Hello,

We build a wall-heated vacuum oven and need a shelf for it, both for new ovens and as a spare. Users stand trays on it and dry off water or solvent. There is almost no air in the chamber, so the shelf has to bring the walls' heat to the trays and spread it evenly.

The oven is fixed. The side rails are 450 mm apart, and it is 609 mm from the back wall to the shut door. Each shelf rests on four clips, two per rail. They reach 12 mm in from the rails and stand 550 mm apart, centred in the depth. The shelf must lift out without tools, and must stay on its clips wherever it is pushed.

A shelf holds two 380 × 250 mm trays side by side, 20 kg in all, evenly spread. Users also rest a 10 kg tray on the middle of the front edge first. That must not tip an empty shelf. In neither case may the shelf take a permanent bend or sag more than 5 mm anywhere, or the liquid runs to one side. Shelves hang close together, so each may take up 16 mm of height, sag included. It should weigh no more than 2.2 kg, for one-handed lifting and quick warming.

It works from room temperature to 150 °C, and the cut-out opens at 170 °C. Pressure goes down to 0.013 mbar. It meets vapours and spills of water, ethanol, butane and terpenes, and is washed with mild detergent or isopropanol. Nothing may trap spills or gas, or cut a hand.

We need about 1,000 a year, in lots of about 100, at no more than 60 dollars each with tooling spread over the first year. Our shop machines, welds, bends wire, and cuts and folds sheet. We buy in castings, pressings, extrusions, mouldings, plating, painting and anodising.

Regards,
Product manager, laboratory ovens

**Design reasoning**

## What the oven and the trays ask

The trays weigh 20 kg, or 196 N. A shelf near the mass limit adds about 20 N. I design for 223 N spread evenly over the whole top, which covers both weights. Trays pushed together in the middle bend the shelf about a seventh more.

The second case is 98 N on the middle of the front edge, with the rest of the shelf empty. It tries to tip the shelf about the front clips and to bend the edge between them.

Sag matters more than strength. In the vacuum, heat reaches the shelf by radiation and through the clips, so the top must be a continuous surface that conducts well.

## A stiff top within 2.2 kg

Each option is sized at the mass limit where that applies. Sags are for aluminium at 70 GPa.

| Option | Result | Verdict |
|---|---|---|
| Wire rack | Touches a tray only along its wires, with almost no air to bridge the gaps | Heats unevenly |
| Folded stainless sheet | 2.2 kg allows about 1 mm; conductivity × thickness is 16 × 1, against 138 × 2.5 for aluminium | Spreads heat about 20 times less well |
| Flat aluminium plate, 3 mm | 2.1 kg; the lengthwise and crosswise sags add up to 8 to 9 mm | Sags too far |
| Aluminium, two sides folded, 3 mm | 2.2 kg, just over the limit; the bare front edge sags about 6.6 mm under 98 N | Fails at the front edge |
| Drawn aluminium pan | Seamless, but every 10,000 dollars of tooling adds 10 dollars to each shelf in the first year | Loses to folding, which needs no such tooling |
| Aluminium, four edges folded, 2.5 mm | 1.9 kg; every edge is a beam | Chosen |

The flanges point down. The top then stays clear to its edges, so trays slide on and off, and the underside is open, with no closed hollow.

## Fitting between rails, clips and door

**Width.** Pushed against one rail, the shelf must still have its far flange wholly on the 12 mm clips. With a 2.5 mm flange, that needs at least 450 + 2.5 − 12 = 440.5 mm. At 170 °C the shelf grows about 1.5 mm, which caps the width near 448 mm. I choose 444 mm. The play is 6 mm in all, and the far flange needs 8.5 mm of clip.

**Depth.** 600 mm leaves 9 mm between back wall and door, and about 7 mm at 150 °C. The ends pass the clips by 25 mm when the shelf is centred. The flat top is 434 × 590 mm, and the two trays need 380 × 500 mm.

**Height.** The edges are 12.7 mm high all round. That is enough to span a 16 mm press-brake die, which needs a flange of about 11 mm, and it leaves room for the flanges to sag.

**Notches.** With plain side flanges, nothing would stop the shelf being drawn out with the door open, and beyond 23 mm from centre a 10 kg tray on the front edge would tip it. The side flanges therefore have a notch over each clip, 30 mm long and 3 mm high. They drop over the clips and stop the shelf within 15 mm of centre until it is lifted. The brief doesn't give the clips' width; the notches take up to 26 mm. The full flange on either side of each notch still spans the die. At the notches the loads bend the shelf by under 4 N·m, against 13.9 N·m at mid-span.

## Sheet thickness and flange stress

The sheet is 2.5 mm. A 3 mm sheet folded the same way would weigh about 2.3 kg, over the limit. A 2 mm sheet would sag at least 2.5/2 times as much as this one, or about 5.4 mm hot.

- **Lengthwise bending:** 223/600 × (550²/8 − 25²/2) = 13.9 N·m. The full section has a second moment of about 2,980 mm⁴, and its lower edge is 11.2 mm from the neutral axis. The stress is 13,900 × 11.2 / 2,980 = 52 MPa.
- **Front edge:** 98 N over 441.5 mm between clip lines gives 10.8 N·m. With 60 mm of deck helping the flange, the stress is 10,800 × 10.6 / 1,190 = 96 MPa, and the edge sags about 2 mm.

Yield is about 193 MPa at room temperature. Both peaks are at mid-span, away from the metal softened by the corner welds.

## Corners that hold no spills

The front and back flanges run the full width, so no joint faces the door. The side flanges butt against their inner faces.

Where two bends meet, the sheet needs a relief. It is a 1 mm slot with a 0.5 mm root radius, running 0.5 mm past the side bend into the flat deck. Seen from the side, the opening under the front bend is 3 mm wide and 5 mm high. Left open, the seams and slots would hold spills and offer edges to the hand. All four corners are therefore TIG-welded shut, reliefs included, and dressed to a 1 mm radius.

## Material and making

| Piece or feature | Material | Process | What it asks of the shape |
|---|---|---|---|
| Shelf | Aluminium 5052-H32, 2.5 mm | Laser-cut blank of about 460 × 616 mm, four press-brake bends | One thickness; inside radius of 2.5 mm, equal to the sheet; reliefs and notches cut in the blank |
| Corner seams | 5554 filler | TIG by hand, dressed flush | Close butts and small reliefs |
| Surface | Sealed anodic oxide, about 15 µm, gold | Etched and anodised after welding | No laps or hems that hold acid |

5052 folds and welds well and conducts about 138 W/(m K). The 5554 filler suits lasting heat, which the common 5356, with its 5% magnesium, does not.

Bare aluminium has an emissivity under 0.1. Anodising raises it to about 0.8, so the shelf takes up far more of the walls' radiation. Paint would add a source of gas in the vacuum.

Nothing is bought in as a part. The clips and rails belong to the oven.

## Folding and finishing order

1. Cut the blank, with its reliefs and notches, and deburr all edges.
2. Fold the front and back flanges, then the sides between them, with a punch that fits inside.
3. Weld and dress the corners. Check width, diagonals and flatness.
4. Anodise, colour, seal and dry, with the rack marks underneath.
5. Lower the shelf, flanges down, until its notches drop over the four clips. Its weight holds it.

## Check against the brief

| Target | Verdict |
|---|---|
| Fits the rails, back wall and door | Met: 444 × 600 mm, with 6 and 9 mm of play cold, about 4.5 and 7 mm at 170 °C |
| Stays on its clips | Met for clips up to 26 mm wide: needs 8.5 of 12 mm across, and the notches stop it within 15 mm of centre, even with the door open. Before release, this must be tried with the door open and a 10 kg tray on the front edge |
| Lifts out without tools | Met: it lies loose, and 3 mm of lift frees it from the clips |
| Two trays | Met: 434 × 590 mm of flat top |
| No permanent bend | Met cold by calculation: 52 MPa spread, 96 MPa at the front edge, against 193 MPa; to be tested at 150 °C |
| Sag of 5 mm at most | To be tested: estimated at 4.3 mm in the middle at 150 °C, and close to 5 mm with the trays pushed together |
| 16 mm of height, loaded | To be tested: 12.7 mm plus about 2.3 mm of flange sag |
| Does not tip under 10 kg | Met: tipping takes 18.7 N × 270.5/29.5 = 171 N as far forward as the shut door allows, and 18.7 N × 260/40 = 122 N drawn out 15 mm to the notches' stop, against 98 N |
| 2.2 kg | Met: 710 cm³ × 2.68 g/cm³ = 1.9 kg |
| Even heating | To be tested |
| 150 °C, 170 °C cut-out, 0.013 mbar, vapours and washing | To be tested, including whether the oxide crazes |
| No traps or sharp edges | To be tested: all four corners must be welded right through, so inspect each one |
| 60 dollars | Not costed; one sheet, standard brake tools and no special die serve it. Before release, price the sheet, cutting, folding, hand welding, dressing and anodising in lots of 100 |

The trade-offs I accept:

- **One heavy vessel.** The full 20 kg in a single 200 mm square vessel would sag the middle about 7 mm. The 20 kg rating is for spread loads only.
- **Clip position.** With clips 75 mm from the shelf's ends, 18.7 × 225/75 = 56 N would tip it. Measure the rails and clips on an oven before the first lot, including the clips' width, which the notches must clear.
- **Hand welding.** The corners depend on the welder's skill, and the heat can pull the deck out of flat.
- **Cleaning.** Bleach, strong alkali and abrasives destroy the oxide.

design.py (build123d, millimetres) builds the pieces and their assembly, and ends with product, the parts list, where each made piece names the folder of its shop programs. Its other words: order: each copy with the way it comes from, and how far; part_of: the larger machine; carries: the load of its use; yearly: how many are made in a year; spec: the ratings, loads, sizes and flows of such a product.

FILE: design.py
"""Vacuum oven shelf: one aluminium sheet with its four edges folded down and its corners welded, anodised gold."""

from build123d import *


RAIL_SPAN = 450  # clear between the oven's side rails, from which its clips reach 12 or more
SIDE_PLAY = 6  # pushed against one rail, the far flange still lies wholly on its clips
CLIP_INSET = 25  # the clips stand this near the ends, so that a tray set on the edge can't tip the shelf
NOTCH_L = 30  # over each clip, for clips up to 26 wide; stops the shelf before it is drawn out far enough to tip
NOTCH_H = 3  # the side flanges drop this far past the tops of the clips

WIDTH = RAIL_SPAN - SIDE_PLAY
DEPTH = 600
HEIGHT = 12.7  # the same all round
SHEET = 2.5  # the underside is open
BEND_R = SHEET  # the tightest inside radius that this temper takes
RELIEF_R = 0.5  # root of the notch where two bends meet; the weld fills it, but it is drawn as folded
CORNER_R = 1  # the welded corners, as dressed

LOAD_N = 223  # 22.7 kg, evenly spread
MATERIAL = "aluminium 5052-H32"

OUTER_R = BEND_R + SHEET
DECK_W = WIDTH - 2 * OUTER_R
DECK_D = DEPTH - 2 * OUTER_R
LEG = HEIGHT - OUTER_R


def make_shelf():
    # Outer form, which gives the front and back flanges their mitres
    with BuildPart() as outside:
        with BuildSketch():
            Rectangle(WIDTH, DEPTH)
        extrude(amount=HEIGHT)
        fillet(outside.edges().group_by(Axis.Z)[-1], OUTER_R)

    with BuildPart() as shelf:
        # Deck, unpierced so that it spreads heat; its sides fold down and sit on the oven's four shelf clips
        with BuildSketch(Plane.XZ) as section:
            Rectangle(WIDTH, HEIGHT, align=(Align.CENTER, Align.MIN))
            Rectangle(WIDTH - 2 * SHEET, HEIGHT - SHEET, align=(Align.CENTER, Align.MIN), mode=Mode.SUBTRACT)
            fillet(section.vertices().group_by(Axis.Y)[1], BEND_R)
            fillet(section.vertices().group_by(Axis.Y)[-1], OUTER_R)
        extrude(amount=DECK_D / 2, both=True)

        # Front and back flanges run the full width and cover the ends of the sides
        along = outside.faces().sort_by(Axis.Y)
        thicken(along[:2] + along[-2:], amount=-SHEET)

        # The side legs butt against them; these four seams are TIG-welded and dressed flush
        with BuildSketch():
            with GridLocations(WIDTH - SHEET, 0, 2, 1):
                Rectangle(SHEET, DEPTH - 2 * SHEET)
        extrude(amount=LEG)

        # Bend reliefs
        with BuildSketch(Plane.XY.offset(LEG)):
            with GridLocations(WIDTH, DECK_D, 2, 2):
                SlotCenterToCenter(2 * OUTER_R, 2 * RELIEF_R)
        extrude(amount=OUTER_R, mode=Mode.SUBTRACT)

        # Notches that drop over the clips, so that the shelf can't be drawn out until it is lifted
        with BuildSketch():
            with GridLocations(WIDTH - SHEET, DEPTH - 2 * CLIP_INSET, 2, 2):
                Rectangle(2 * SHEET, NOTCH_L)
        extrude(amount=NOTCH_H, mode=Mode.SUBTRACT)

        # Dressed corners
        with BuildSketch():
            RectangleRounded(WIDTH, DEPTH, CORNER_R)
        extrude(amount=HEIGHT, mode=Mode.INTERSECT)
    return shelf.part


if __name__ == "__main__":
    assembly = Compound(children=[
        Location((0, 0, 0)) * make_shelf(),  # Shelf-1
    ])

product = {
    "name": "Vacuum oven shelf",
    "yearly": 1000,
    "part_of": "vacuum oven",
    "pieces": {"Shelf": {"folder": "shelf", "material": MATERIAL, "finish": "#b5a26e gold anodised aluminium"}},
    "order": [{"put": ["Shelf-1"]}],
    "carries": [{"on": ["Shelf-1"], "newtons": LOAD_N}],
    "spec": {
        "size": [WIDTH, DEPTH, HEIGHT],
        "grams": 1910,
        "mates": [["Shelf-1", "oven shelf clips", [sx * (WIDTH - SHEET) / 2, sy * (DEPTH / 2 - CLIP_INSET), NOTCH_H], [0, 0, -1]]
                  for sx in (-1, 1) for sy in (-1, 1)],
        "vacuum": ["Shelf-1"],  # wholly inside the chamber: it seals nothing and has no passage
        "mbar": 0.013,
        "range_c": [20, 150],
        "bake_c": 170,  # the oven's over-temperature cut-out rather than a bake-out
        "wetted": ["Shelf-1"],  # by vapours and spills
        "meets": ["water vapour", "ethanol", "butane", "terpenes"],
    },
}
